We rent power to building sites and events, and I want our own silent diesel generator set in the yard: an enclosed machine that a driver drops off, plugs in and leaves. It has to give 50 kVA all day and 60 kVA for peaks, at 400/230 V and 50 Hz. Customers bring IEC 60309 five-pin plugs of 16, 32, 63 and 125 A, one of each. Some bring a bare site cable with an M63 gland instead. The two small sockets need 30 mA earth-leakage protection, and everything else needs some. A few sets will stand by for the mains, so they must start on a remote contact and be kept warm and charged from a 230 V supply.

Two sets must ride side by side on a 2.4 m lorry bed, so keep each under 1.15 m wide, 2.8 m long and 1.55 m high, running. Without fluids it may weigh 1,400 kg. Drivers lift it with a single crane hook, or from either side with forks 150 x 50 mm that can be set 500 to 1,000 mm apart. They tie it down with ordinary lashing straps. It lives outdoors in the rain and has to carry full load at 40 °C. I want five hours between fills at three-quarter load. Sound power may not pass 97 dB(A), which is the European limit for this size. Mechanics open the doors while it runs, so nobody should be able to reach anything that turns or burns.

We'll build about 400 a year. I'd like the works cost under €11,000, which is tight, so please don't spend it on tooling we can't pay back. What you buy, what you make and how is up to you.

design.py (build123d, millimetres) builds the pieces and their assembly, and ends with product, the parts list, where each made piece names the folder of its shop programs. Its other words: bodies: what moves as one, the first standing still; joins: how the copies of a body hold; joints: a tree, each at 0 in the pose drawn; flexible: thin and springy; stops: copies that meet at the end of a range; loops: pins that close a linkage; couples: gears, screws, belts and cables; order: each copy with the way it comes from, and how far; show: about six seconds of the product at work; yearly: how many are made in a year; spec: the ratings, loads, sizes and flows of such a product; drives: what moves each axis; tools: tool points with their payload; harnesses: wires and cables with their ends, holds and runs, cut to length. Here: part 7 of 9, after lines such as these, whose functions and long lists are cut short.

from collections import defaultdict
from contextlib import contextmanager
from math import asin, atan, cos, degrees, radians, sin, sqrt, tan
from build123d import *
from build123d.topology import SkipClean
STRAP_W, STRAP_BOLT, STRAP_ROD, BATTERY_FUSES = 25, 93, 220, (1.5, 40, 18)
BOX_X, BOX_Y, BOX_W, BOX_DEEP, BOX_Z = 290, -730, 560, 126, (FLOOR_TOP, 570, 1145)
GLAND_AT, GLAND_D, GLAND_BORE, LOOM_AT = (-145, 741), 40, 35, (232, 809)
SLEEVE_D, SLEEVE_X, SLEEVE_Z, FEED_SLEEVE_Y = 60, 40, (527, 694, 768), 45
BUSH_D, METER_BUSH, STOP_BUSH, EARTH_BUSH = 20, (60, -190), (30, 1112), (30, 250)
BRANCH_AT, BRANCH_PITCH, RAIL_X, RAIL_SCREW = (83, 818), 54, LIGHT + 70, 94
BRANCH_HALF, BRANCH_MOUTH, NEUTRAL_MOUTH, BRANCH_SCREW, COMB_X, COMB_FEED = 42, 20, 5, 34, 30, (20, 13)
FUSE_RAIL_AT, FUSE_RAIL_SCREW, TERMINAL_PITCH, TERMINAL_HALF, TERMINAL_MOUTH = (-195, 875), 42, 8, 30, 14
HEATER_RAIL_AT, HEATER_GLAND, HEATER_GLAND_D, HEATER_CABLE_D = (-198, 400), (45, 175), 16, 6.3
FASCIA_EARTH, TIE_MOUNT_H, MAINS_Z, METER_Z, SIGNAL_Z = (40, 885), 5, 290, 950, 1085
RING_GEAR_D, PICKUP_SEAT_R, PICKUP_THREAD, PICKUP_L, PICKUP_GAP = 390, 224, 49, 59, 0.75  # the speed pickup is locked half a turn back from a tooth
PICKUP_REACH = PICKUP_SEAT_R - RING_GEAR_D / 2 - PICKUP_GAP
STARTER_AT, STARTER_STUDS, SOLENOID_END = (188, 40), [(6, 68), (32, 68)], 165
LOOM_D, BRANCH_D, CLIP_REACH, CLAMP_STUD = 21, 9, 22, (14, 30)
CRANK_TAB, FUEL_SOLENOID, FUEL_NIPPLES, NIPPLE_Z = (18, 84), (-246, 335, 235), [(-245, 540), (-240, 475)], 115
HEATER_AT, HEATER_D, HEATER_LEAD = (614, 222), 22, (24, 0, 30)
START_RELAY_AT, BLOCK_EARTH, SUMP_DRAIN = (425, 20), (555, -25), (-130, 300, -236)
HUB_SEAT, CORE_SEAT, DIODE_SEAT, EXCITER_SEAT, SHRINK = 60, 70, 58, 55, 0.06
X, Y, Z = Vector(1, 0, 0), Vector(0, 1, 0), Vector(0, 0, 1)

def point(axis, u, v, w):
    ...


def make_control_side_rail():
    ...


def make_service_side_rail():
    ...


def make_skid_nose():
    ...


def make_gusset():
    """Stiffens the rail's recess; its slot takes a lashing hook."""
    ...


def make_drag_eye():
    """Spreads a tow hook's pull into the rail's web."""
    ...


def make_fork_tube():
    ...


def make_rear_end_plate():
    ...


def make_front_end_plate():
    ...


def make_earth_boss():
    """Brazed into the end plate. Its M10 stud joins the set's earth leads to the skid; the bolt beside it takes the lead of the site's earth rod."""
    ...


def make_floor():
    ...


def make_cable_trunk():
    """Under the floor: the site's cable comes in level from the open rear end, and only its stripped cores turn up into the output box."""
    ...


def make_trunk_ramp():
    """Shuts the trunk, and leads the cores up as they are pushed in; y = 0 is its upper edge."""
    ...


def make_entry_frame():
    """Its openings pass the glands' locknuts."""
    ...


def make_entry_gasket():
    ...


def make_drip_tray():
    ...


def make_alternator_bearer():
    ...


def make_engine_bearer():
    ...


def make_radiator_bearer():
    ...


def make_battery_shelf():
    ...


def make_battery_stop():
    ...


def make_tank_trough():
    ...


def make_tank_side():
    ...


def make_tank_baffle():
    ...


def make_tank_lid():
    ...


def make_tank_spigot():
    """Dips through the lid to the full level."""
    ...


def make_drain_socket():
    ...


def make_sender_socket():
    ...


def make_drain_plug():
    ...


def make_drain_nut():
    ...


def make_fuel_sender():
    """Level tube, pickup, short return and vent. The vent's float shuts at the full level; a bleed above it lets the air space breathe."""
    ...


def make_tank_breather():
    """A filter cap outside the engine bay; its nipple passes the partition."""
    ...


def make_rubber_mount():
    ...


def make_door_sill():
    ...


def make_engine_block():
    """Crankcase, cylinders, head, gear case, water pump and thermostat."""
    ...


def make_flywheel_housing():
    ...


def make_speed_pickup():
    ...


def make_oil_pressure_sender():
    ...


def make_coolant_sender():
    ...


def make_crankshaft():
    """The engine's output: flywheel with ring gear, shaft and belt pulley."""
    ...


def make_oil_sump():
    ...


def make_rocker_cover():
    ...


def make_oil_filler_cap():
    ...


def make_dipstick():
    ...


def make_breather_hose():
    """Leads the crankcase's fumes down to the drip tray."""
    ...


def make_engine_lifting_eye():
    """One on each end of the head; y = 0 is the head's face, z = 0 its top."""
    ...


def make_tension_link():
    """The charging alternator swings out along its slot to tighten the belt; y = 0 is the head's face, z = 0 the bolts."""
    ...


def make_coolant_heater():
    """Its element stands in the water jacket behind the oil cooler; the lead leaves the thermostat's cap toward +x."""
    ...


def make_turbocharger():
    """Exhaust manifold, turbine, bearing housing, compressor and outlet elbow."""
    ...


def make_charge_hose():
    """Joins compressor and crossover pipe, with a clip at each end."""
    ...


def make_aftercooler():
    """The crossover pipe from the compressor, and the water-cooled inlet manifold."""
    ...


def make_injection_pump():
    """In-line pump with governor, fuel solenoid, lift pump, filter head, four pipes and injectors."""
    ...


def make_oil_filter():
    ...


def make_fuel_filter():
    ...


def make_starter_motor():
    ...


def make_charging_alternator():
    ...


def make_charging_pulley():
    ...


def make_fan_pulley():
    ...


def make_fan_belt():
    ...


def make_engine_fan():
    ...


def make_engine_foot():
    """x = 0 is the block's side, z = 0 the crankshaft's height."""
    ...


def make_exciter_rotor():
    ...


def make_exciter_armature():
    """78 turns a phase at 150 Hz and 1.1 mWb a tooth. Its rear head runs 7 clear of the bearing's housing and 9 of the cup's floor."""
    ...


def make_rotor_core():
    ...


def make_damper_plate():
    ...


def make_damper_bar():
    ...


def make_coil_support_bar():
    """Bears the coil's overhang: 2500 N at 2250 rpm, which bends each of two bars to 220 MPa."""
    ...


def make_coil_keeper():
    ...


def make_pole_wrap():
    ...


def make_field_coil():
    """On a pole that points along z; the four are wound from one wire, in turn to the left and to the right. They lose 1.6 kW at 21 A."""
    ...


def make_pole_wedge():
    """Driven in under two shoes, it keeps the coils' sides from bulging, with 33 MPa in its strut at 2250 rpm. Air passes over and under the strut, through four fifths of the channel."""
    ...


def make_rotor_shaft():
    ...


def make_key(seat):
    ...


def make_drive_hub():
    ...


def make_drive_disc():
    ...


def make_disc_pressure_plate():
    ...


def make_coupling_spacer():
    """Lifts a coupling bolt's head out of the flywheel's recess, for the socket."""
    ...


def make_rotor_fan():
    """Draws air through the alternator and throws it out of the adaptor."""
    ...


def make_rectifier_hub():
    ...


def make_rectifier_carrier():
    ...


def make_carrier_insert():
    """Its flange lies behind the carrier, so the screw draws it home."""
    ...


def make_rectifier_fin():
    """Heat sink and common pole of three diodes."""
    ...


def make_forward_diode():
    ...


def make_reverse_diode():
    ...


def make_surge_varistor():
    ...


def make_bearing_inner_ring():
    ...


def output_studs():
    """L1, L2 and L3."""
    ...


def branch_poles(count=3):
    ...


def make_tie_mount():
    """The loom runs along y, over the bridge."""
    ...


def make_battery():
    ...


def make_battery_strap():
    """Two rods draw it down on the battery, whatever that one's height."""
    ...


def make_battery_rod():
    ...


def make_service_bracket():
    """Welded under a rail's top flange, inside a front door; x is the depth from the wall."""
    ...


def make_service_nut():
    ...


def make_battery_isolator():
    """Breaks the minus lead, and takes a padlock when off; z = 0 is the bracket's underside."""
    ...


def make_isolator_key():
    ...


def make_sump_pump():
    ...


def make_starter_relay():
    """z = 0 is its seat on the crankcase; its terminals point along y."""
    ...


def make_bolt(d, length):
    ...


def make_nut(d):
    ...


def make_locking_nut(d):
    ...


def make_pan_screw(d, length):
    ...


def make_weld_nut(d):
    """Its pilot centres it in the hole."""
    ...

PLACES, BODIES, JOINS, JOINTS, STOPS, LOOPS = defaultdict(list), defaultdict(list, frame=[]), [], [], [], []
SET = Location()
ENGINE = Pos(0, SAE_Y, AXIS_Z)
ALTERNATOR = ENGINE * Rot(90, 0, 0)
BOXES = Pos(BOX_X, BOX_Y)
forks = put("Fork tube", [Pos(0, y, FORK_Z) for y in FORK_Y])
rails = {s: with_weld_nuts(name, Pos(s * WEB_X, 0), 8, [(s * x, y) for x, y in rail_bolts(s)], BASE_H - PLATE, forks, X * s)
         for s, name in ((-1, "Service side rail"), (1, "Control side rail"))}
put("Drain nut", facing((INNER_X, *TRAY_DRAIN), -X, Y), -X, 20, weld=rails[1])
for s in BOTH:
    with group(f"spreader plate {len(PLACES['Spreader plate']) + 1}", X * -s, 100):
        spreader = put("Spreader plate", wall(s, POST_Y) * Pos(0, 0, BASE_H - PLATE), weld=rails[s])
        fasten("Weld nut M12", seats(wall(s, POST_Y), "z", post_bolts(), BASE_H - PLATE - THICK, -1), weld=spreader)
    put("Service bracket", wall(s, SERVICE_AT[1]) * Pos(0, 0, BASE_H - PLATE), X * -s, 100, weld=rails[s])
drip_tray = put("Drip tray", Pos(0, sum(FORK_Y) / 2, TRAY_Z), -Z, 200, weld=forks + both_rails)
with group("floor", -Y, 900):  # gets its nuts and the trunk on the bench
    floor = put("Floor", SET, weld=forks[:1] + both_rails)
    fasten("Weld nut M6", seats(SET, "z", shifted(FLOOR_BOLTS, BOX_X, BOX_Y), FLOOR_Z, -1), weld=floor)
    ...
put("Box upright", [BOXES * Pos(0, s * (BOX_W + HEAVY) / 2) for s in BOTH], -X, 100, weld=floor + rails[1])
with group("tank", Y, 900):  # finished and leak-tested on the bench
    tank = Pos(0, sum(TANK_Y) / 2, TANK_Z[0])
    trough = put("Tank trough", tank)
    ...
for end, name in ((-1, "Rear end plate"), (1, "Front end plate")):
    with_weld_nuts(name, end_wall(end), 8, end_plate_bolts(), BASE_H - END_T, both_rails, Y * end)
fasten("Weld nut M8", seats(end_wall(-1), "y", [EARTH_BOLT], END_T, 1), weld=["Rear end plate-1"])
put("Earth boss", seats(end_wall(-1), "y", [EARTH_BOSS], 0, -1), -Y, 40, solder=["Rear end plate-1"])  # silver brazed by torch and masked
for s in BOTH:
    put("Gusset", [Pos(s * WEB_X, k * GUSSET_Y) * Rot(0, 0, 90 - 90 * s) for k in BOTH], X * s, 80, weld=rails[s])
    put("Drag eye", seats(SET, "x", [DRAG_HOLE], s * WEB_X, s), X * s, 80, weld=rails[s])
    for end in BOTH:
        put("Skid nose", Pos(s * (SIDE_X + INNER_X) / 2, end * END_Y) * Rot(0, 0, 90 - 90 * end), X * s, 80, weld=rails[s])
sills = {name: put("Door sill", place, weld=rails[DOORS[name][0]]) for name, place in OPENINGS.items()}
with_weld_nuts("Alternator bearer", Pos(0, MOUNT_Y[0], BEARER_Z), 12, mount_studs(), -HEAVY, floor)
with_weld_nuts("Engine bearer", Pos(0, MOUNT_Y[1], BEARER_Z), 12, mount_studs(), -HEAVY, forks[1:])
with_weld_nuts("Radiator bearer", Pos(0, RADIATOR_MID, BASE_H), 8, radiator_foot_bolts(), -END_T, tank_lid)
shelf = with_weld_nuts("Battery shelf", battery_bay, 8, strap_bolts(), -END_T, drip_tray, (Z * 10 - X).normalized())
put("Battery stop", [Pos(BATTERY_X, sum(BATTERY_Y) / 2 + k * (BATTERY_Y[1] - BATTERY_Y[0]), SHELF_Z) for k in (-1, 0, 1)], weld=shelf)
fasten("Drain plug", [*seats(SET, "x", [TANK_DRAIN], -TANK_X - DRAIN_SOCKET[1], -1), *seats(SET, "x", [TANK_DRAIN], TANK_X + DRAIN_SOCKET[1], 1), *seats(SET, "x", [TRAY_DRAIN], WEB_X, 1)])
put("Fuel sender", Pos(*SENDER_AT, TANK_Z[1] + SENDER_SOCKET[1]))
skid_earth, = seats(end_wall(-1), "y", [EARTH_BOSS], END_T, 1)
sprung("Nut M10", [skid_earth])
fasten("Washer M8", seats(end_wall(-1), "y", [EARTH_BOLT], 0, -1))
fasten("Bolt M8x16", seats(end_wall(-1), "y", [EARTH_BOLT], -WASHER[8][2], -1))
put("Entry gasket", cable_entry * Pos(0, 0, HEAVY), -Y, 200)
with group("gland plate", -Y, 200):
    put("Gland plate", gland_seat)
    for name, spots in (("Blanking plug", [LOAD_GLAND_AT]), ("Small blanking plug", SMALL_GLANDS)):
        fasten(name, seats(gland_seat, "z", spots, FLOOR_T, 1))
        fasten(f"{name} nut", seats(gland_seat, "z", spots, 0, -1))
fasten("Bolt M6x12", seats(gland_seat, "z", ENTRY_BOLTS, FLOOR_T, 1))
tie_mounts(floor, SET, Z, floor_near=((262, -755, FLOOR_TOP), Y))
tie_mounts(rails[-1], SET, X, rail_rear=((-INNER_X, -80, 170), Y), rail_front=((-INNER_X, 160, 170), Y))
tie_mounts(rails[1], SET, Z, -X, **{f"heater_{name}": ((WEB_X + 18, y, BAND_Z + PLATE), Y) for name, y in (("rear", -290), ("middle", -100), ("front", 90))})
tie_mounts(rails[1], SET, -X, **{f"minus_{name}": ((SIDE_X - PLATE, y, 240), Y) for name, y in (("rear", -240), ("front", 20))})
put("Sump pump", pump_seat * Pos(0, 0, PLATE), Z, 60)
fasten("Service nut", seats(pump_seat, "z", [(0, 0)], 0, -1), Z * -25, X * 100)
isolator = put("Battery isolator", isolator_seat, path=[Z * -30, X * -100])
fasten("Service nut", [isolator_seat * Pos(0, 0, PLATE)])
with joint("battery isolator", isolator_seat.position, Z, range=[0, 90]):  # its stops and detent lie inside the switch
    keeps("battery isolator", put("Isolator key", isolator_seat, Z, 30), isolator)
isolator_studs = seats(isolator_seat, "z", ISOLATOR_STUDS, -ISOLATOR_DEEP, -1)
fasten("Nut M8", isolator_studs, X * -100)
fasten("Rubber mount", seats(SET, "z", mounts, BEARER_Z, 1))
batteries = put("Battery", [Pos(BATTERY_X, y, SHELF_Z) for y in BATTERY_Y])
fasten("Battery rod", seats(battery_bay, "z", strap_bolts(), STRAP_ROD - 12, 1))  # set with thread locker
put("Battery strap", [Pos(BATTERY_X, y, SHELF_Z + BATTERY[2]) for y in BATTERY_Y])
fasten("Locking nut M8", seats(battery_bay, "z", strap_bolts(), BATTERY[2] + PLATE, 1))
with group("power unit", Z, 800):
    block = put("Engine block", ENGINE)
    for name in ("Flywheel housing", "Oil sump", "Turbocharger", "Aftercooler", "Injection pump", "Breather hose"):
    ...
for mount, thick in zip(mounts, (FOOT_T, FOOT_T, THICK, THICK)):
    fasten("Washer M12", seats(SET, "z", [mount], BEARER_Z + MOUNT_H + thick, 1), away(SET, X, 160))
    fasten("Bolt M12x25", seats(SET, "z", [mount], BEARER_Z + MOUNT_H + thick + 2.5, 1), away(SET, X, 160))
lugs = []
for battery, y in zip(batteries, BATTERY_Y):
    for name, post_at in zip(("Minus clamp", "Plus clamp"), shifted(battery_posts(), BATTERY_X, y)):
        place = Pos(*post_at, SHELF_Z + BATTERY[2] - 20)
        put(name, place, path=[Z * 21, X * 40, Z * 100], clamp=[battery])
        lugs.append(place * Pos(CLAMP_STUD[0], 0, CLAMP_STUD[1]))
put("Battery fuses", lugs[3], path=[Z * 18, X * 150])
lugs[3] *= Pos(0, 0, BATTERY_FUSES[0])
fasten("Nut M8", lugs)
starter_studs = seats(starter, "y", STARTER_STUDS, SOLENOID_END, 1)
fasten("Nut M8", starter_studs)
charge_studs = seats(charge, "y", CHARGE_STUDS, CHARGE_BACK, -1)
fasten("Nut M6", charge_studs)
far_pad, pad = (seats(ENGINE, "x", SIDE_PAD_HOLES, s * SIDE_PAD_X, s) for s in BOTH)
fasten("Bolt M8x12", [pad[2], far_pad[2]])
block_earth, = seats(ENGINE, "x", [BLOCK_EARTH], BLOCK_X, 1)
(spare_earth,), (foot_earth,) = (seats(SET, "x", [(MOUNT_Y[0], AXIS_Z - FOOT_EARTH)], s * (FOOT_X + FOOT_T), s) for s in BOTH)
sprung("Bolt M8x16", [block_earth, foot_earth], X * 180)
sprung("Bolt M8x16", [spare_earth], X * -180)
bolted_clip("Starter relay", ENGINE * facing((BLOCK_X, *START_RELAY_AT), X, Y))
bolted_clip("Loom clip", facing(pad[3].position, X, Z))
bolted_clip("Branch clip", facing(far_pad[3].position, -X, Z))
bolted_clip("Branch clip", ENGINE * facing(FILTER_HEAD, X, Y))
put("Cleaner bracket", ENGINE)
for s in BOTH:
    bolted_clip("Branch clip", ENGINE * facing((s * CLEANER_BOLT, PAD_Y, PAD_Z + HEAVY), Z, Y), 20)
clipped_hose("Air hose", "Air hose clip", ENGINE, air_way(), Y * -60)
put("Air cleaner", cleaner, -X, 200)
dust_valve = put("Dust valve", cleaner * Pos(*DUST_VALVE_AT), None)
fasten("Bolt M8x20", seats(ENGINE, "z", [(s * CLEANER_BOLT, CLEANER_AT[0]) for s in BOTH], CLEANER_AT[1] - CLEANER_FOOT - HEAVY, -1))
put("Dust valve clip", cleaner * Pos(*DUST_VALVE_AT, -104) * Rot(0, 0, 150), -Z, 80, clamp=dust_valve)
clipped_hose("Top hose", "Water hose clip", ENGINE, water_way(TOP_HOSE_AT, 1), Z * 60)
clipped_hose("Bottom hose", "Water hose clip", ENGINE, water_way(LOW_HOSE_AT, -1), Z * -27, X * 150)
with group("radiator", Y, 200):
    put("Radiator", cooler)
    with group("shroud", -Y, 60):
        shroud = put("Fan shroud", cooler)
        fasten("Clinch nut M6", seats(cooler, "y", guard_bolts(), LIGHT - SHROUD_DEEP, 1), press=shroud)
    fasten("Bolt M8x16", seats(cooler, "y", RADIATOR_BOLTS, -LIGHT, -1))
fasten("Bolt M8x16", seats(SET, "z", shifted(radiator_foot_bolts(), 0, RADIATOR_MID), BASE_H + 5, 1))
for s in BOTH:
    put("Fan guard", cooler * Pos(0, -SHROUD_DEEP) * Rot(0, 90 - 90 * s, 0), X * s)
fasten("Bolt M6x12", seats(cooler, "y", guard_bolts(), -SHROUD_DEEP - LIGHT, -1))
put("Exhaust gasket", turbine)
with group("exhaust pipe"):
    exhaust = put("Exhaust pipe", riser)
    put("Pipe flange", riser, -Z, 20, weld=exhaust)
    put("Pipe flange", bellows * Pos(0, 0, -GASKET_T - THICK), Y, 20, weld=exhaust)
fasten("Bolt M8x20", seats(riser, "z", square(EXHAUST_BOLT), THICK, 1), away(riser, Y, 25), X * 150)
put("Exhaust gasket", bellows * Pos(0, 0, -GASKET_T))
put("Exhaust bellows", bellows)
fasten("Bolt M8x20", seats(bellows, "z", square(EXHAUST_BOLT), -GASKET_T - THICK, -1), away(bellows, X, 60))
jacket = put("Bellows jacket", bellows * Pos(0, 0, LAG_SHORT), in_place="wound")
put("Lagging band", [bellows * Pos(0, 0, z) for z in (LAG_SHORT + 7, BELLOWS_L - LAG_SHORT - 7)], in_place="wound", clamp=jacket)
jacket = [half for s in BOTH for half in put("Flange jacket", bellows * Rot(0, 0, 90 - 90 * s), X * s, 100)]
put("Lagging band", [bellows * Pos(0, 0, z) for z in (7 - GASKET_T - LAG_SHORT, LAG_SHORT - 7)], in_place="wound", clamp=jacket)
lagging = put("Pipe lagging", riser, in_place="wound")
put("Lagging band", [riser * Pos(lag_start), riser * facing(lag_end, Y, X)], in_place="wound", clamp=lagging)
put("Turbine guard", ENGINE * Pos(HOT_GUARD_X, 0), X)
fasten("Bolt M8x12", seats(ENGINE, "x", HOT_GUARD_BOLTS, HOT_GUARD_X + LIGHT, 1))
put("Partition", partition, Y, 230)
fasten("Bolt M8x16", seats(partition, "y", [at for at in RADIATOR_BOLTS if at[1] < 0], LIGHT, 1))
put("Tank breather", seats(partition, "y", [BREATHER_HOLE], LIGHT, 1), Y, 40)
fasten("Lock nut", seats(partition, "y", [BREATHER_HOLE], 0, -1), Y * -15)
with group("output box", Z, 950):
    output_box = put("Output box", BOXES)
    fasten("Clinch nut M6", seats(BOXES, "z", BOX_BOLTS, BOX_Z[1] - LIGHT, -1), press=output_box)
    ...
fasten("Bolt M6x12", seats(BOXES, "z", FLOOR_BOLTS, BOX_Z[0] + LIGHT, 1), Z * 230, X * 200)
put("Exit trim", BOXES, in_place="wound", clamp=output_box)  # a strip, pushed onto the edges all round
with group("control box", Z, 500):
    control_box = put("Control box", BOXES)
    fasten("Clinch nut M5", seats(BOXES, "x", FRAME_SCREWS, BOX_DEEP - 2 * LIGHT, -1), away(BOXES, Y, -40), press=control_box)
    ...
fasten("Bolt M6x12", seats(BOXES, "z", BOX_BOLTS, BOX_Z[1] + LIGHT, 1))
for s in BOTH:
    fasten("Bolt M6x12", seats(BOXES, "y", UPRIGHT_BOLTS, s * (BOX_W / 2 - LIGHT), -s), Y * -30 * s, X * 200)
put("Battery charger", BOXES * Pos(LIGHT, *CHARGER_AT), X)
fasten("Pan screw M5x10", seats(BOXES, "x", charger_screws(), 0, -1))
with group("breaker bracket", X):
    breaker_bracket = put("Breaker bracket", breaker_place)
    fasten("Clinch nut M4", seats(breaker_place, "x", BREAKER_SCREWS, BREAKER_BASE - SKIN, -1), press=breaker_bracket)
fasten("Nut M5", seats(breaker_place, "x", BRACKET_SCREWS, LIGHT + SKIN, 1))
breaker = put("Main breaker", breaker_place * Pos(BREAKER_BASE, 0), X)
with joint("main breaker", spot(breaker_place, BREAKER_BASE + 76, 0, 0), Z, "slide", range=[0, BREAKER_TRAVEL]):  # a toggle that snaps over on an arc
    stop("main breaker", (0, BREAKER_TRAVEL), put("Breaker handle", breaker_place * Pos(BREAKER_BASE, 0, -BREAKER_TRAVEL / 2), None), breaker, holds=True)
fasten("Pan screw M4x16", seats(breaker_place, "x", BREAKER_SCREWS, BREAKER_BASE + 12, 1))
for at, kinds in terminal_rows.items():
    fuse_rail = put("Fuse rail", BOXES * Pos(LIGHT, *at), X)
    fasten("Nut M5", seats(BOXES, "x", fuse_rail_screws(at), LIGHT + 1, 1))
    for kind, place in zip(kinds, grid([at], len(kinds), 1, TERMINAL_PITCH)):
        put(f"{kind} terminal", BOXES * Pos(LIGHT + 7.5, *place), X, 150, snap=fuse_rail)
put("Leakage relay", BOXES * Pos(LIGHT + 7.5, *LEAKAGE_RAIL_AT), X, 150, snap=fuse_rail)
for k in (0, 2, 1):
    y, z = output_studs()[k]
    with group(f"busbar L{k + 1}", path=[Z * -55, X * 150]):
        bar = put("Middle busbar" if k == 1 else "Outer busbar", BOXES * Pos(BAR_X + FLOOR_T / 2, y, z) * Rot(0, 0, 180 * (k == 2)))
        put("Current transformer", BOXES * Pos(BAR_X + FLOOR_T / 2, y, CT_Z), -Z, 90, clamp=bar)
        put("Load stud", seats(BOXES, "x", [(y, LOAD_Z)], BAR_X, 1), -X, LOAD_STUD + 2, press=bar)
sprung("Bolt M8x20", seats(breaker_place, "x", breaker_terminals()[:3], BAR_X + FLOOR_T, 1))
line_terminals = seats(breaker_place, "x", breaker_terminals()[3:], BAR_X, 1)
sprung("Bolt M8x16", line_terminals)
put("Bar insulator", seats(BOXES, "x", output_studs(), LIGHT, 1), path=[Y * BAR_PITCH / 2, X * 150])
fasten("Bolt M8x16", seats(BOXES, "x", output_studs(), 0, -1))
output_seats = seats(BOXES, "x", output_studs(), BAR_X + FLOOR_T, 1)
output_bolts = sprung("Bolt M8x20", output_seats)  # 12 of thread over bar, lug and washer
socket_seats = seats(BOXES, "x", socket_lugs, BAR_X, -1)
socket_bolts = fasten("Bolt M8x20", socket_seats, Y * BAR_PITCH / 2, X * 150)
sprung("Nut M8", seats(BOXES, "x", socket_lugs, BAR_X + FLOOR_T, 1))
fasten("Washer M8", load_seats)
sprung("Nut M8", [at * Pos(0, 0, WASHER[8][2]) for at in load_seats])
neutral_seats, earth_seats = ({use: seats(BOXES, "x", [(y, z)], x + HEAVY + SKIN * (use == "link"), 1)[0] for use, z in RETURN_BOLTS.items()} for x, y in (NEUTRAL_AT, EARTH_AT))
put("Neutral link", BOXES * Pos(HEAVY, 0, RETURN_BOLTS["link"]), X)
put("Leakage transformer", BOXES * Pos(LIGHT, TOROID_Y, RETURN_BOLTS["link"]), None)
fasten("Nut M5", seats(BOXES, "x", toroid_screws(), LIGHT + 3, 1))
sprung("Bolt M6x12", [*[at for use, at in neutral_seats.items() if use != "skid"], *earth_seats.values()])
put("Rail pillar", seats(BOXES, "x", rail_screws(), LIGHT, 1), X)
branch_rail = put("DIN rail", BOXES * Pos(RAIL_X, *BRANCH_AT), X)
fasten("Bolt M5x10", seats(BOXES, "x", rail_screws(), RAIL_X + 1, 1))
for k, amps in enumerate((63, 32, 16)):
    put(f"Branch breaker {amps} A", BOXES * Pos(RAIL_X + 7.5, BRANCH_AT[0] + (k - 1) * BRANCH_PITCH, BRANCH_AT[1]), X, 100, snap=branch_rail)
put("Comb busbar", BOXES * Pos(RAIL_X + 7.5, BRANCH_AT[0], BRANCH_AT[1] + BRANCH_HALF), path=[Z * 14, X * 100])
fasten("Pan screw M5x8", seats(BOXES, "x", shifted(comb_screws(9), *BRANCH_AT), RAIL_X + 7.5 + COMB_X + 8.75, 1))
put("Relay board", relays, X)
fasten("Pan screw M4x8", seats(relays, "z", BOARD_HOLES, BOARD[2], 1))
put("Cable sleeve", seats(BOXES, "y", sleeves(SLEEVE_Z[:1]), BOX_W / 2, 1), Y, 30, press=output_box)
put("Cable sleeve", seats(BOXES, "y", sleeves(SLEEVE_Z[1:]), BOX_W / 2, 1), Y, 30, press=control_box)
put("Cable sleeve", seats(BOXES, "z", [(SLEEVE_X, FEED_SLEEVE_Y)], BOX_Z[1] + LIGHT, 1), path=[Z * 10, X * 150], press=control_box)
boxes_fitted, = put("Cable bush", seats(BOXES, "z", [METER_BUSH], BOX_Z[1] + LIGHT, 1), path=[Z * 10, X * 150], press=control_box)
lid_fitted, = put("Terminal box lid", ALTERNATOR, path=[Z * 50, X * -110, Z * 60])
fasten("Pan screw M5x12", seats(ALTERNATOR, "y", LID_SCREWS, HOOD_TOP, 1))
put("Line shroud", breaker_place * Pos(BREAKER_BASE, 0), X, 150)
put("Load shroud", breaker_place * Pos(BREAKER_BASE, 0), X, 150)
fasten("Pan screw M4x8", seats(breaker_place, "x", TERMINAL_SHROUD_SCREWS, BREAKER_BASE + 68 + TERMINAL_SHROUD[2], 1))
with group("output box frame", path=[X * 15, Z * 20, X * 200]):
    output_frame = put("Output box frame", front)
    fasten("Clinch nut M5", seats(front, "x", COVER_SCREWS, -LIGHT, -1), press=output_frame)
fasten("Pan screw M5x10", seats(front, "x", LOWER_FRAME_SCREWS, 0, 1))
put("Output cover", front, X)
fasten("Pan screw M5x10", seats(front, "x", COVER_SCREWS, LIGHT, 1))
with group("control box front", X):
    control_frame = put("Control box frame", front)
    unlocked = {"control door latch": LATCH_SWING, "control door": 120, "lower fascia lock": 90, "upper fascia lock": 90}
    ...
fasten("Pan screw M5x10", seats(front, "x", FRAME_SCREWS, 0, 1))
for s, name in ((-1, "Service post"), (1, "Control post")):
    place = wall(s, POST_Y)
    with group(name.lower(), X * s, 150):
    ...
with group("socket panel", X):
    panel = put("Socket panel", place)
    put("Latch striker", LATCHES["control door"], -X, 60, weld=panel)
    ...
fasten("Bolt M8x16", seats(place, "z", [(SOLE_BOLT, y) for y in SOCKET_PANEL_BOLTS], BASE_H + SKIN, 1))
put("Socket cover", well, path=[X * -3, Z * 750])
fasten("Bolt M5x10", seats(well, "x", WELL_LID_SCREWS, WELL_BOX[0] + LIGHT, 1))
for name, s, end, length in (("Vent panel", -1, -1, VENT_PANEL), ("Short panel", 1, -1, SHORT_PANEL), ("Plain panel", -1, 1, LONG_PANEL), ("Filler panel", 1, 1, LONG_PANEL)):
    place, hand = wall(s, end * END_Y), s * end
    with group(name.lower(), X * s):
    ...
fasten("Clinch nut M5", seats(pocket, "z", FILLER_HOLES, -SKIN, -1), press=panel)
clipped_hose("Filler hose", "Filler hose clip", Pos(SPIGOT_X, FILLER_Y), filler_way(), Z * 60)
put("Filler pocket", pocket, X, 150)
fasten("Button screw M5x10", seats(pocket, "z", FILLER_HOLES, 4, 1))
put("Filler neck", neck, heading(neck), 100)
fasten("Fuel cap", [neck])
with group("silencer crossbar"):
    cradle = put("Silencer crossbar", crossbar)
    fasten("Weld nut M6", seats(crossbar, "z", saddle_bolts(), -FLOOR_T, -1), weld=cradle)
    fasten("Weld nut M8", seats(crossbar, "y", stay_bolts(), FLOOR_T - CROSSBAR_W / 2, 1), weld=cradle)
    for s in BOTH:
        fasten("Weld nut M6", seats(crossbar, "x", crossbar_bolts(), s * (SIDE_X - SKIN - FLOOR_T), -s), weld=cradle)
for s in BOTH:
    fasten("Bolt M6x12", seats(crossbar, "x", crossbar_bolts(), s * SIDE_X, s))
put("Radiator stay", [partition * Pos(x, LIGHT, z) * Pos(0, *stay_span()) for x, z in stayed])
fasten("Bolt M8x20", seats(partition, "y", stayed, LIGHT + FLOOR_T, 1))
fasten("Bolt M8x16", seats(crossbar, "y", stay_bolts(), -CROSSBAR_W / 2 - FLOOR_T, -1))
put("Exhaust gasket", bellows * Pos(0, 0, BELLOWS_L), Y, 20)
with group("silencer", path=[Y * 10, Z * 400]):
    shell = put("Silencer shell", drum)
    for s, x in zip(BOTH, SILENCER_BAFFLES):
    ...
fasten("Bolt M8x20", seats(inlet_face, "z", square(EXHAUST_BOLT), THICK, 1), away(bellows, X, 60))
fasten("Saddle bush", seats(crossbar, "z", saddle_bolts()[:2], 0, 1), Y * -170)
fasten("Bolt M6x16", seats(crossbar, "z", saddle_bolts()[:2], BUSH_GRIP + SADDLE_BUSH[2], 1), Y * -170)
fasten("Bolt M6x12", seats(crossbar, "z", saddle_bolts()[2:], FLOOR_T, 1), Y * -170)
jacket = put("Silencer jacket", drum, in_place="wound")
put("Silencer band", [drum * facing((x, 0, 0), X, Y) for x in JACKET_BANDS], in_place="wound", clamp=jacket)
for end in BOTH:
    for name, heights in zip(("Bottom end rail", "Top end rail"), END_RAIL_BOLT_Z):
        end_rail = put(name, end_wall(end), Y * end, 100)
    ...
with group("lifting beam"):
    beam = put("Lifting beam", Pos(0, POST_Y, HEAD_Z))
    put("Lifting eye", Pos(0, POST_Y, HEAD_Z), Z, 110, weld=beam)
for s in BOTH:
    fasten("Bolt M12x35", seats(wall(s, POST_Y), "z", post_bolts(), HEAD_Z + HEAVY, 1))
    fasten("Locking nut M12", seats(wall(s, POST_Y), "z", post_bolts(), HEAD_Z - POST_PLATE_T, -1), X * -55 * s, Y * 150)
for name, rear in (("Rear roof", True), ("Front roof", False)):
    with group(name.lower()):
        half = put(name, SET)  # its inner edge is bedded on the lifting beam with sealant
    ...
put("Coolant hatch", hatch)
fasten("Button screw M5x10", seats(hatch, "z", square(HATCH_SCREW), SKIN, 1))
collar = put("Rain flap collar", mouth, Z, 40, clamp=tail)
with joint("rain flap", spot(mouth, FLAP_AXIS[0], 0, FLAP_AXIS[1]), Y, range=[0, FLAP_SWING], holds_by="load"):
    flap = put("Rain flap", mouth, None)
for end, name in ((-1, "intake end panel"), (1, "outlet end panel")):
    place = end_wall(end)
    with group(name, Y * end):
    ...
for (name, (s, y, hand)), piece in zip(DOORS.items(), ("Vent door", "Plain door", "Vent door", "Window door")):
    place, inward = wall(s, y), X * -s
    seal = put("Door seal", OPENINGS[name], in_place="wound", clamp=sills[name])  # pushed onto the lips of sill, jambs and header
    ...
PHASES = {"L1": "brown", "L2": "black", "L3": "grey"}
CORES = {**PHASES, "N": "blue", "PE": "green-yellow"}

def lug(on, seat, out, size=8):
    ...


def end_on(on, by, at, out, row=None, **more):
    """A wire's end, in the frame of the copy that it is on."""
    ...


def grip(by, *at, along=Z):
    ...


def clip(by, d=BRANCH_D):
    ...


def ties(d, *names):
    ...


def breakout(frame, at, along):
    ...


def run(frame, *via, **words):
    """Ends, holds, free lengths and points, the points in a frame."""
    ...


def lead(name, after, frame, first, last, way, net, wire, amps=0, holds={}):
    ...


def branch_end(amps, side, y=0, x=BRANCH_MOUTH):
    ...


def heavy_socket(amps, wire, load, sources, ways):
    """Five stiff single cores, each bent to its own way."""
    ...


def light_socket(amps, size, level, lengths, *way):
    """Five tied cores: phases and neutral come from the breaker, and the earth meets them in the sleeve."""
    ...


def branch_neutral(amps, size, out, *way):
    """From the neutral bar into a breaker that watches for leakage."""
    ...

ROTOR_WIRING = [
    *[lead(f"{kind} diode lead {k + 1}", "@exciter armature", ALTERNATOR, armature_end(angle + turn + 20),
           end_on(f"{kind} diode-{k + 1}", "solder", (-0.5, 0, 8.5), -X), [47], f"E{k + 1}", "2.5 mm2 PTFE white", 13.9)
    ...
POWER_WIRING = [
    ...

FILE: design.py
    {"name": "Main leads", "after": boxes_fitted,
     "ends": {**{f"{core} stud": lug(f"Terminal stud-{k + 1}", seat, (0.6, -1, 0)) for k, (core, seat) in enumerate(zip(("N", *PHASES), line_studs))},
              **{core: lug("Main breaker-1", seat, Z) for core, seat in zip(PHASES, line_terminals)}, "N": lug("Return bar-1", neutral_seats["star"], (0, -1, 0.6), 6),
              "fuses": end_on("Fuse terminal-3", "ferrule", (TERMINAL_MOUTH, TERMINAL_PITCH / 2, -TERMINAL_HALF), -Z, Y, pitch=TERMINAL_PITCH)},
     "holds": {"hood": grip(hood_gland, 0, 0, 9), "box": grip("Conduit gland-2", 0, 0, 9), "fan": breakout(elbow, (0, 0, -16), Z),
               "split": breakout(BOXES, (16, *GLAND_AT), X), **ties(10.5, "neutral")},
     "runs": [run(ALTERNATOR, "N stud", 260, (-25, 212, 478), (40, 185, 520), (100, 150, 525), "fan"), run(ALTERNATOR, "L1 stud", 220, (20, 205, 485), (95, 165, 515), "fan"),
              run(ALTERNATOR, "L2 stud", 200, (55, 205, 480), (115, 165, 512), "fan"), run(ALTERNATOR, "L3 stud", 180, (90, 205, 480), (130, 165, 512), "fan"),
              run(elbow, "fan", 106, (0, 9, 33), "hood"),
              run(BOXES, "hood", 302, (-140, -205, 712), "box", cover="conduit 29"), ["box", 25, "split"],
              run(BOXES, "split", 205, (48, -145, 790), (62, -125, 820), "L1"),
              run(BOXES, "split", 235, (46, -140, 800), (50, -105, 842), (76, -72, 810), "L2"),
              run(BOXES, "split", 287, (44, -140, 810), (44, -100, 858), (72, -40, 822), "L3"),
              run(BOXES, "split", 135, (36, -138, 785), "neutral", 270, (32, -5, 750), (40, 45, 665), "N"),
              run(BOXES, "split", 118, (35, -170, 775), "fuses")],
     "wires": [*[[core, f"{core} stud.1", f"{core}.1", f"35 mm2 silicone {CORES[core]}", 95 * (core in PHASES)] for core in (*PHASES, "N")],
               *[[core, f"{core}.1", f"fuses.{k + 1}", f"1.5 mm2 silicone {CORES[core]}"] for k, core in enumerate((*PHASES, "N"))]]},
    *[lead(f"Branch feed {core}", boxes_fitted, BOXES, lug(bolt, seat, (0, 1, -0.8)), end_on("Comb busbar-1", "screw", (COMB_FEED[0] - 2, pole - BRANCH_PITCH, COMB_FEED[1]), -X),
           [length, (55, y + 38, 408), (22, y + 36, 460), (34, FEED_SLEEVE_Y + 0.7 * pole, 555), (30, FEED_SLEEVE_Y + 0.7 * pole, 600), f"feed_{core}", 245, (14, 29 + pole, 820), (45, 29 + pole, 870)],
           core, f"35 mm2 silicone {PHASES[core]}", 95, ties(10.5, f"feed_{core}"))
      for core, bolt, seat, (y, _), pole, length in zip(PHASES, output_bolts, output_seats, output_studs(), branch_poles(), (460, 410, 382))],
    heavy_socket(125, "35 mm2 silicone", 95, [lug(bolt, seat, -Z) for bolt, seat in zip(socket_bolts, socket_seats)],
                 [[700, (55, -125, 355), (30, -70, 338), (30, 40, 342), (50, 80, 420), (60, 110, 495), (60, 190, 515), (48, 280, 521)],
                  [640, (60, -55, 362), (46, 0, 348), (50, 52, 365), (66, 72, 440), (68, 100, 520), (58, 190, 540), (48, 280, 542)],
                  [630, (68, 15, 372), (72, 50, 380), (84, 62, 450), (78, 85, 535), (50, 170, 554), (30, 280, 543), (16, 345, 546), (32, 385, 546)],
                  [330, (38, 200, 520), (30, 280, 525), (24, 360, 523)], [238, (36, 282, 507), (42, 350, 505)]]),
    heavy_socket(63, "25 mm2 flex", 63, [branch_end(63, -1, y) for y in branch_poles()],
                 [[465, (95, 60, 678), (60, 200, 678), (48, 280, 692)],
                  [445, (95, 70, 692), (60, 200, 695), (47, 280, 710)],
                  [460, (90, 80, 706), (45, 200, 708), (31, 280, 711), (27, 355, 715)],
                  [325, (31, 280, 695), (27, 360, 695)], [238, (34, 282, 681), (41, 350, 679)]]),
    light_socket(32, 10, 756, (265, 126, 200), (24, 360, 770), (20, 378, 815)),
    light_socket(16, 2.5, 780, (200, 130, 265), (30, 318, 815), (25, 335, 900), (28, 372, 960)),
    branch_neutral(32, 10, -Y, 110, (58, 66, 726)),
    branch_neutral(16, 2.5, Y, 90, (58, 132, 742)),
    lead("Main earth", boxes_fitted, BOXES, lug("Return bar-2", earth_seats["skid"], (0, 1, -1), 6), lug("Earth boss-1", skid_earth, (-0.4, 0, -1), 10),
         [275, (16, 200, 400), (14, 195, 290), "earth_near", 282, "earth_far", 430, (EARTH_BUSH[0], -280, EARTH_BUSH[1]), (-95, -420, 190)], "PE", "16 mm2 flex green-yellow", holds=ties(8, "earth_near", "earth_far")),
    lead("Socket well earth", boxes_fitted, BOXES, lug("Return bar-2", earth_seats["star"], (0, 1, 0.8), 6), {**lug("Socket well-1", well_earth, Z, 5), "after": "@socket panel"},
         [245, (38, 280, 675), (62, 312, 672)], "PE", "10 mm2 flex green-yellow"),
    lead("Alternator earth", "Loom clip-1", SET, lug("Alternator foot-2", foot_earth, -Y), lug("Earth boss-1", skid_earth, (1, 0, -1), 10),
         [260, (190, -660, 250), (250, -695, 185), "floor_near", 520, (255, -1050, 130), (250, -1170, 180)], "PE", "16 mm2 flex green-yellow", holds=ties(8, "floor_near")),
]

SENSORS = (("COMMON", "far earth.1", "brown"), ("OIL", "oil.1", "yellow"), ("HEAT", "heat.1", "green"), ("LEVEL", "level.1", "violet"), ("SPEED1", "speed.1", "white"), ("SPEED2", "speed.2", "grey"))
ENGINE_WIRING = [
    lead("Battery plus", "Loom clip-1", SET, lug("Plus clamp-2", lugs[3], -Y), lug("Starter motor-1", starter_studs[1], X), [305, (282, 50, 340), (285, -40, 440)], "+24V", "35 mm2 flex red", 30),
    lead("Battery link", "Loom clip-1", SET, lug("Plus clamp-1", lugs[1], X), lug("Minus clamp-2", lugs[2], X), [190, (352, -97, 314)], "+12V", "35 mm2 flex black", 30),
    lead("Battery minus", "Loom clip-1", SET, lug("Minus clamp-1", lugs[0], X), lug("Battery isolator-1", isolator_studs[0], (0.5, -1, 0)),
         [275, (400, -318, 312), (435, -305, 265), "minus_rear", 262, "minus_front", 205], "BATTERY-", "35 mm2 flex black", 30, ties(10.5, "minus_rear", "minus_front")),
    lead("Engine earth", "Loom clip-1", SET, lug("Battery isolator-1", isolator_studs[1], -X), lug("Engine block-1", block_earth, -Z), [305, (220, 200, 245)], "0V", "35 mm2 flex black", 30),
    lead("Starter relay feed", "Loom clip-1", ENGINE, lug("Starter motor-1", starter_studs[1], -Z), end_on("Starter relay-1", "spade 6.3", (66, 20, 26), Y), [255, (225, 385, 70)], "+24V", "6 mm2 flex red", 8),
    lead("Starter solenoid", "Loom clip-1", ENGINE, end_on("Starter relay-1", "spade 6.3", (28, 20, 26), Y), end_on("Starter motor-1", "spade 6.3", point("y", *CRANK_TAB, SOLENOID_END), Y), [200], "SOLENOID", "6 mm2 flex orange", 8),
    {"name": "Engine loom", "after": lid_fitted,
     "ends": {"board": {"board": "Relay board-1", "ref": "J1"}, "earth": lug("Flywheel housing-1", pad[2], Y),
              "plus": end_on("Battery fuses-1", "screw", (BATTERY_FUSES[1], 0, BATTERY_FUSES[2]), Z, X, pitch=14),
              "crank": end_on("Starter relay-1", "Superseal 2", (46, 0, 36), Z, X, keyed="by its branch"), "far earth": lug("Flywheel housing-1", far_pad[2], Y),
              "charge": lug("Charging alternator-1", charge_studs[0], X, 6), "lamp": lug("Charging alternator-1", charge_studs[1], -Z, 6),
              "oil": end_on("Oil pressure sender-1", "spade 6.3", (0, 0, 52), Z), "heat": end_on("Coolant sender-1", "spade 6.3", (0, 0, 16), Z),
              "speed": end_on("Speed pickup-1", "Superseal 2", (0, 0, PICKUP_L - PICKUP_REACH), Z, X, keyed="by its branch"), "fuel": end_on("Injection pump-1", "Superseal 2", FUEL_SOLENOID, -Y, X, keyed="by its branch"),
              "level": end_on("Fuel sender-1", "Superseal 2", (0, -16, 30), Z, X, keyed="by its branch")},
     "holds": {**ties(12, "engine"), "box": grip("Loom gland-1", 0, 0, 9), "clip": clip("Loom clip-1", LOOM_D),
               **{name: clip(f"Branch clip-{k + 1}") for k, name in enumerate(("far", "filter", "left", "right"))}, **ties(6, "rail_rear", "rail_front"),
               "starter": breakout(ENGINE, (250, 250, 155), Y)},
     "runs": [run(BOXES, "board", 150, (14, 215, 1010), "engine", 185, (45, 232, 860), "box", cover="spiral"),
              run(SET, "box", 755, (205, -520, 780), (205, -562, 712), (225, -595, 560), (245, -540, 450), "clip", cover="conduit 17"),
              run(ENGINE, "clip", 125, (250, 125, 14), "earth"),
              run(ENGINE, "clip", 210, (255, 160, 90), "starter", cover="braid"),
              run(ENGINE, "starter", 375, (305, 400, 110), "plus", cover="braid"), run(ENGINE, "starter", 325, (262, 370, 110), (250, 450, 35), "crank"),
              run(ENGINE, "starter", 365, (256, 380, 155), (250, 520, 165), "filter", cover="braid"),
              run(ENGINE, "filter", 165, (285, 575, 315), "charge"), run(ENGINE, "filter", 88, "lamp"),
              run(ENGINE, "clip", 355, (243, 128, 85), (215, 112, 150), (140, 95, 218), "right", 73, "left", cover="braid"),
              run(ENGINE, "left", 185, (-85, 70, 310), "heat"), run(ENGINE, "left", 235, (-190, 88, 250), "speed", cover="twisted"),
              run(ENGINE, "left", 375, (-140, 45, 215), (-230, 25, 110), "far", cover="spiral"),
              run(ENGINE, "far", 115, (-245, 125, 10), "far earth"), run(ENGINE, "far", 140, "oil"), run(ENGINE, "far", 320, "fuel", cover="braid"),
              run(SET, "far", 425, (-330, -200, 260), "rail_rear", 242, "rail_front", 395, (-385, 420, 312), "level", cover="braid")],
     "wires": [*[[net, f"board.{k + 1}", to, f"0.75 mm2 flex {colour}", 0.1] for k, (net, to, colour) in enumerate(SENSORS)],
               ["D+", "board.7", "lamp.1", "0.75 mm2 flex blue", 0.2], ["+24V", "board.8", "plus.1", "AWG16 flex red", 3], ["CRANK", "board.9", "crank.1", "1 mm2 flex orange", 0.3],
               ["FUEL", "board.11", "fuel.1", "1 mm2 flex pink", 1.2], ["0V", "board.13", "earth.1", "AWG16 flex black", 3], ["0V", "crank.2", "earth.1", "1 mm2 flex black", 0.3],
               ["COMMON", "far earth.1", "fuel.2", "1 mm2 flex black", 1.2], ["COMMON", "far earth.1", "level.2", "0.75 mm2 flex brown", 0.1],
               ["B+", "charge.1", "plus.2", "10 mm2 flex red", 28]]},
    {"name": "Coolant heater", "after": boxes_fitted,
     "ends": {"heater": end_on("Coolant heater-1", "lead", HEATER_LEAD, X),
              "fuse": end_on("Inlet neutral terminal-1", "ferrule", (TERMINAL_MOUTH, 0, -TERMINAL_HALF), -Z, Y, pitch=TERMINAL_PITCH)},
     "holds": {**ties(HEATER_CABLE_D, "heater_foot", "heater_front", "heater_middle", "heater_rear", "inlet_near", "inlet_far"), "box": grip("Heater gland-1", 0, 0, 9)},
     "runs": [run(SET, "heater", 205, "heater_foot", 530, (200, 268, 290), (330, 262, 205), (430, 215, 220), "heater_front", 192, "heater_middle", 192, "heater_rear", 220, "box", 225, (320, -545, 240), "inlet_near", 226, "inlet_far", 145, "fuse")],
     "cables": [{"kind": "3x1 rubber cable", "d": HEATER_CABLE_D, "from": "fuse", "to": "heater",
                 "cores": [[f"HEATER {core}", str(k + 1), str(k + 1), CORES[core], 1.7 * (core != "PE")] for k, core in enumerate(("L1", "N", "PE"))]}]},
    *[{"name": f"Fuel {name}", "after": "Loom clip-1",
       "ends": {"tank": end_on("Fuel sender-1", "fitting", (x, 0, 40), Z), "pump": end_on("Injection pump-1", "fitting", (*at, NIPPLE_Z), -Z)},
       "runs": [run(SET, "tank", length, "pump", cover="braid")], "cables": [{"kind": "black NBR diesel hose", "d": 14, "from": "tank", "to": "pump"}]}
      for name, x, at, length in zip(("feed", "return"), (17, -17), FUEL_NIPPLES, (430, 505))],
    {"name": "Tank vent", "after": "Tank breather-1", "ends": {"tank": end_on("Fuel sender-1", "fitting", (0, 17, 40), Z), "breather": end_on("Tank breather-1", "fitting", (0, 0, -28), -Z)},
     "runs": [run(SET, "tank", 585, (-375, 520, 550), "breather")], "cables": [{"kind": "black NBR diesel hose", "d": 14, "from": "tank", "to": "breather"}]},
    {"name": "Oil drain", "after": "Loom clip-1", "ends": {"sump": end_on("Oil sump-1", "fitting", SUMP_DRAIN, -X), "pump": end_on("Sump pump-1", "fitting", (0, 0, -40), -Z)},
     "runs": [run(SET, "sump", 495, (-300, 20, 135), (-368, 160, 155), "pump")], "cables": [{"kind": "black NBR oil hose", "d": 14, "from": "sump", "to": "pump"}]},
]

SIGNALS = {"SPEED2": "grey", "SPEED1": "white", "LEVEL": "violet", "HEAT": "green", "OIL": "yellow", "COMMON": "brown", "D+": "blue", "0V": "black", "RUN": "red", "OPEN": "pink", "START": "orange", "SUPPLY": "red"}
CONTROL_WIRING = [
    {"name": "Controller loom", "after": boxes_fitted,
     "ends": {"board": {"board": "Relay board-1", "ref": "J2"}, "controller": end_on("Controller-1", "pluggable 5.08 12", (30, 52, -42), -Z, X)},
     "holds": ties(10, "board_side", "signal_hinge", "signal_door"),
     "runs": [run(BOXES, "board", 140, (14, -70, 1055), "board_side", 76, "signal_hinge", 300, (60, 200, SIGNAL_Z), "signal_door", 205, (70, 5, 1070), (42, -35, 1040), "controller", cover="spiral")],
     "wires": [[net, f"board.{k + 1}", f"controller.{k + 1}", f"0.5 mm2 flex {colour}", 0.2] for k, (net, colour) in enumerate(SIGNALS.items())]},
    {"name": "Metering loom", "after": boxes_fitted,
     "ends": {**{core: end_on(f"Current transformer-{number}", "screw", (20, 0, 15), Z, Y, pitch=12) for core, number in zip(PHASES, (1, 3, 2))},
              **{name: end_on(middle, "ferrule", (TERMINAL_MOUTH, 0, TERMINAL_HALF), Z, Y, pitch=TERMINAL_PITCH) for name, middle in (("fuses", "Fuse terminal-2"), ("inlet", "Inlet neutral terminal-1"))},
              "output": end_on("Battery charger-1", "screw", (16, -42, 38), Z, Y, pitch=8), "board": {"board": "Relay board-1", "ref": "J3"},
              "volts": end_on("Controller-1", "pluggable 5.08 7", (45, -52, -42), -Z, X), "amps": end_on("Controller-1", "pluggable 5.08 8", (-10, -52, -42), -Z, X),
              "remote": end_on("Start terminal-1", "ferrule", (TERMINAL_MOUTH, TERMINAL_PITCH / 2, TERMINAL_HALF), Z, Y, pitch=TERMINAL_PITCH),
              "door": lug("Fascia-1", fascia_earth[0], Z, 5)},
     "holds": {**ties(11, "foot", "side", "fuses_side", "charger", "meter_hinge", "meter_door"),
               "gather": breakout(BOXES, (*METER_BUSH, 556), Z)},
     "runs": [run(BOXES, "L1", 85, "gather", cover="twisted"), run(BOXES, "L2", 165, (106, -110, 540), (85, -175, 535), "gather", cover="twisted"),
              run(BOXES, "L3", 260, (112, -40, 545), (113, -130, 545), (85, -185, 532), "gather", cover="twisted"),
              run(BOXES, "inlet", 135, "gather", cover="ties"), run(BOXES, "remote", 135, "gather", cover="twisted"),
              run(BOXES, "gather", 155, (55, -215, 605), "foot", 121, "side", 275, (14, -256, 880), (12, -220, 950), "fuses_side", 96, "charger", 116, "meter_hinge", 290, (60, 200, METER_Z), "meter_door", cover="spiral"),
              run(BOXES, "output", 120, "side"), run(BOXES, "fuses", 85, "fuses_side"), run(BOXES, "charger", 70, "board"),
              run(BOXES, "meter_door", 170, (75, 20, 945), (48, -15, 928), "volts", cover="ties"), run(BOXES, "meter_door", 220, (75, 15, 952), (45, -55, 940), "amps", cover="ties"),
              run(BOXES, "meter_door", 90, "door")],
     "wires": [*[[f"{core} S{pin}", f"{core}.{pin}", f"amps.{2 * k + pin}", f"1 mm2 flex {PHASES[core]}", 4.4] for k, core in enumerate(PHASES) for pin in (1, 2)],
               *[[f"{core} SENSE", f"fuses.{k + 4}", f"volts.{2 * k + 1}", f"0.75 mm2 flex {CORES[core]}"] for k, core in enumerate((*PHASES, "N"))],
               ["SITE L", "inlet.1", "fuses.1", "1.5 mm2 flex brown", 0.5], ["SITE N", "inlet.2", "fuses.2", "1.5 mm2 flex blue", 0.5],
               *[[f"REMOTE {pin}", f"remote.{pin}", f"amps.{6 + pin}", "0.5 mm2 flex white"] for pin in (1, 2)],
               *[["PE", "fuses.3", end, "1.5 mm2 flex green-yellow"] for end in ("inlet.3", "door.1")],
               ["CHARGE", "output.1", "board.1", "1 mm2 flex red", 3], ["0V", "output.2", "board.2", "1 mm2 flex black", 3]]},
    {"name": "Charger supply", "after": boxes_fitted,
     "ends": {"fuse": end_on("Neutral terminal-1", "ferrule", (TERMINAL_MOUTH, 0, -TERMINAL_HALF), -Z, Y, pitch=TERMINAL_PITCH),
              "charger": end_on("Battery charger-1", "screw", (16, -20, 38), Z, Y, pitch=6)},
     "runs": [run(BOXES, "fuse", 160, "charger", cover="ties")],
     "wires": [[f"MAINS {core}", f"fuse.{k + 1}", f"charger.{k + 1}", f"1 mm2 flex {CORES[core]}", 0.5 * (core != "PE")] for k, core in enumerate(("L1", "N", "PE"))]},
    {"name": "Earth leakage", "after": boxes_fitted,
     "ends": {"relay": end_on("Leakage relay-1", "ferrule", (BRANCH_MOUTH, 0, -BRANCH_HALF), -Z, Y, pitch=5), "board": {"board": "Relay board-1", "ref": "J5"},
              "release": end_on("Main breaker-1", "lead", (14, 52.5, 60), Y, Z, pitch=3), "ring": end_on("Leakage transformer-1", "lead", (20, 0, 22), Z, Y, pitch=3)},
     "holds": ties(7, "leak_relay", "leak_board", "leak_turn", "leak_bars"),
     "runs": [run(BOXES, "relay", 135, (28, -145, 950), "leak_relay", 101, "leak_board", cover="ties"), run(BOXES, "leak_board", 100, (26, 38, 950), "board"),
              run(BOXES, "leak_board", 215, (35, 0, 890), (50, 0, 790), "release", cover="sleeve"), run(BOXES, "leak_board", 91, "leak_turn", 150, "leak_bars", 135, "ring", cover="twisted")],
     "wires": [[net, first, last, f"0.75 mm2 flex {colour}", amps] for net, first, last, colour, amps in (
         ("0V", "board.1", "relay.1", "black", 0.1), ("FUEL", "board.6", "relay.2", "pink", 0.1), ("ARMED", "board.3", "relay.3", "red", 0), ("TRIP", "board.4", "relay.4", "orange", 0),
         ("TRIP", "board.5", "release.1", "orange", 0), ("0V", "board.2", "release.2", "black", 0), ("LEAK1", "relay.5", "ring.1", "white", 0), ("LEAK2", "relay.6", "ring.2", "grey", 0))]},
    {"name": "Emergency stop", "after": "@socket panel",
     "ends": {"board": {"board": "Relay board-1", "ref": "J4"}, "stop": end_on("Stop contacts-1", "screw", (0, 0, 44), Z, X, pitch=10)},
     "holds": ties(6, "stop_side", "socket_top"),
     "runs": [run(BOXES, "board", 120, "stop_side", 245, (STOP_BUSH[0], BOX_W / 2, STOP_BUSH[1]), "socket_top", 270, (50, 580, 1040), "stop", cover="sleeve")],
     "wires": [["RUN", "board.1", "stop.1", "1 mm2 flex yellow", 1.5], ["ARMED", "board.2", "stop.2", "1 mm2 flex red", 1.5], ["TRIP", "board.3", "stop.3", "1 mm2 flex orange", 0]]},
]
HARNESSES = ROTOR_WIRING + POWER_WIRING + ENGINE_WIRING + CONTROL_WIRING


def copies(name, piece):
    return [place * piece for place in PLACES[name]]


if __name__ == "__main__":
    assembly = Compound(children=[
        *copies("Fork tube", make_fork_tube()),  # Fork tube
        *copies("Service side rail", make_service_side_rail()),  # Service side rail
        *copies("Control side rail", make_control_side_rail()),  # Control side rail
        *copies("Drip tray", make_drip_tray()),  # Drip tray
        *copies("Floor", make_floor()),  # Floor
        *copies("Cable trunk", make_cable_trunk()),  # Cable trunk
        *copies("Trunk ramp", make_trunk_ramp()),  # Trunk ramp
        *copies("Entry frame", make_entry_frame()),  # Entry frame
        *copies("Entry gasket", make_entry_gasket()),  # Entry gasket
        *copies("Tank trough", make_tank_trough()),  # Tank trough
        *copies("Tank baffle", make_tank_baffle()),  # Tank baffle
        *copies("Tank side", make_tank_side()),  # Tank side
        *copies("Tank lid", make_tank_lid()),  # Tank lid
        *copies("Tank spigot", make_tank_spigot()),  # Tank spigot
        *copies("Sender socket", make_sender_socket()),  # Sender socket
        *copies("Rear end plate", make_rear_end_plate()),  # Rear end plate
        *copies("Weld nut M8", make_weld_nut(8)),  # Weld nut M8
        *copies("Weld nut M6", make_weld_nut(6)),  # Weld nut M6
        *copies("Front end plate", make_front_end_plate()),  # Front end plate
        *copies("Drain socket", make_drain_socket()),  # Drain socket
        *copies("Gusset", make_gusset()),  # Gusset
        *copies("Drag eye", make_drag_eye()),  # Drag eye
        *copies("Skid nose", make_skid_nose()),  # Skid nose
        *copies("Door sill", make_door_sill()),  # Door sill
        *copies("Alternator bearer", make_alternator_bearer()),  # Alternator bearer
        *copies("Weld nut M12", make_weld_nut(12)),  # Weld nut M12
        *copies("Engine bearer", make_engine_bearer()),  # Engine bearer
        *copies("Radiator bearer", make_radiator_bearer()),  # Radiator bearer
        *copies("Battery shelf", make_battery_shelf()),  # Battery shelf
        *copies("Battery stop", make_battery_stop()),  # Battery stop
        *copies("Drain plug", make_drain_plug()),  # Drain plug
        *copies("Drain nut", make_drain_nut()),  # Drain nut
        *copies("Fuel sender", make_fuel_sender()),  # Fuel sender
        *copies("Tank breather", make_tank_breather()),  # Tank breather
        *copies("Earth boss", make_earth_boss()),  # Earth boss
        *copies("Nut M10", make_nut(10)),  # Nut M10
        *copies("Bolt M8x20", make_bolt(8, 20)),  # Bolt M8x20
        *copies("Nut M8", make_nut(8)),  # Nut M8
        *copies("Tie mount", make_tie_mount()),  # Tie mount
        *copies("Rubber mount", make_rubber_mount()),  # Rubber mount
        *copies("Battery", make_battery()),  # Battery
        *copies("Battery strap", make_battery_strap()),  # Battery strap
        *copies("Battery rod", make_battery_rod()),  # Battery rod
        *copies("Service bracket", make_service_bracket()),  # Service bracket
        *copies("Service nut", make_service_nut()),  # Service nut
        *copies("Battery isolator", make_battery_isolator()),  # Battery isolator
        *copies("Isolator key", make_isolator_key()),  # Isolator key
        *copies("Sump pump", make_sump_pump()),  # Sump pump
        *copies("Starter relay", make_starter_relay()),  # Starter relay
        *copies("Locking nut M8", make_locking_nut(8)),  # Locking nut M8
        *copies("Bolt M8x16", make_bolt(8, 16)),  # Bolt M8x16
        *copies("Engine block", make_engine_block()),  # Engine block
        *copies("Flywheel housing", make_flywheel_housing()),  # Flywheel housing
        *copies("Oil sump", make_oil_sump()),  # Oil sump
        *copies("Turbocharger", make_turbocharger()),  # Turbocharger
        *copies("Aftercooler", make_aftercooler()),  # Aftercooler

        *copies("Injection pump", make_injection_pump()),  # Injection pump
        *copies("Breather hose", make_breather_hose()),  # Breather hose
        *copies("Rocker cover", make_rocker_cover()),  # Rocker cover
        *copies("Oil filler cap", make_oil_filler_cap()),  # Oil filler cap
        *copies("Dipstick", make_dipstick()),  # Dipstick
        *copies("Charge hose", make_charge_hose()),  # Charge hose
        *copies("Engine lifting eye", make_engine_lifting_eye()),  # Engine lifting eye
        *copies("Tension link", make_tension_link()),  # Tension link
        *copies("Oil filter", make_oil_filter()),  # Oil filter
        *copies("Fuel filter", make_fuel_filter()),  # Fuel filter
        *copies("Starter motor", make_starter_motor()),  # Starter motor
        *copies("Charging alternator", make_charging_alternator()),  # Charging alternator
        *copies("Crankshaft", make_crankshaft()),  # Crankshaft
        *copies("Charging pulley", make_charging_pulley()),  # Charging pulley
        *copies("Fan pulley", make_fan_pulley()),  # Fan pulley
        *copies("Fan belt", make_fan_belt()),  # Fan belt
        *copies("Engine fan", make_engine_fan()),  # Engine fan
        *copies("Speed pickup", make_speed_pickup()),  # Speed pickup
        *copies("Oil pressure sender", make_oil_pressure_sender()),  # Oil pressure sender
        *copies("Coolant sender", make_coolant_sender()),  # Coolant sender
        *copies("Coolant heater", make_coolant_heater()),  # Coolant heater
        *copies("Engine foot", make_engine_foot()),  # Engine foot
        *copies("Bolt M12x30", make_bolt(12, 30)),  # Bolt M12x30
        *copies("Rotor shaft", make_rotor_shaft()),  # Rotor shaft
        *copies("Core key", make_key(CORE_SEAT)),  # Core key
        *copies("Rotor core", make_rotor_core()),  # Rotor core
        *copies("Damper bar", make_damper_bar()),  # Damper bar
        *copies("Damper plate", make_damper_plate()),  # Damper plate
        *copies("Coil support bar", make_coil_support_bar()),  # Coil support bar
        *copies("Coil keeper", make_coil_keeper()),  # Coil keeper
        *copies("Pole wrap", make_pole_wrap()),  # Pole wrap
        *copies("Field coil", make_field_coil()),  # Field coil
        *copies("Pole wedge", make_pole_wedge()),  # Pole wedge
        *copies("Rectifier hub", make_rectifier_hub()),  # Rectifier hub
        *copies("Rectifier carrier", make_rectifier_carrier()),  # Rectifier carrier
        *copies("Pan screw M5x16", make_pan_screw(5, 16)),  # Pan screw M5x16
        *copies("Carrier insert", make_carrier_insert()),  # Carrier insert
        *copies("Rectifier fin", make_rectifier_fin()),  # Rectifier fin
        *copies("Surge varistor", make_surge_varistor()),  # Surge varistor
        *copies("Pan screw M5x10", make_pan_screw(5, 10)),  # Pan screw M5x10
        *copies("Forward diode", make_forward_diode()),  # Forward diode
        *copies("Reverse diode", make_reverse_diode()),  # Reverse diode
        *copies("Exciter rotor", make_exciter_rotor()),  # Exciter rotor
        *copies("Exciter armature", make_exciter_armature()),  # Exciter armature
        *copies("Shaft key", make_key(HUB_SEAT)),  # Shaft key
        *copies("Rotor fan", make_rotor_fan()),  # Rotor fan
        *copies("Drive hub", make_drive_hub()),  # Drive hub
        *copies("Drive disc", make_drive_disc()),  # Drive disc
        *copies("Disc pressure plate", make_disc_pressure_plate()),  # Disc pressure plate
        *copies("Coupling spacer", make_coupling_spacer()),  # Coupling spacer
        *copies("Bearing inner ring", make_bearing_inner_ring()),  # Bearing inner ring
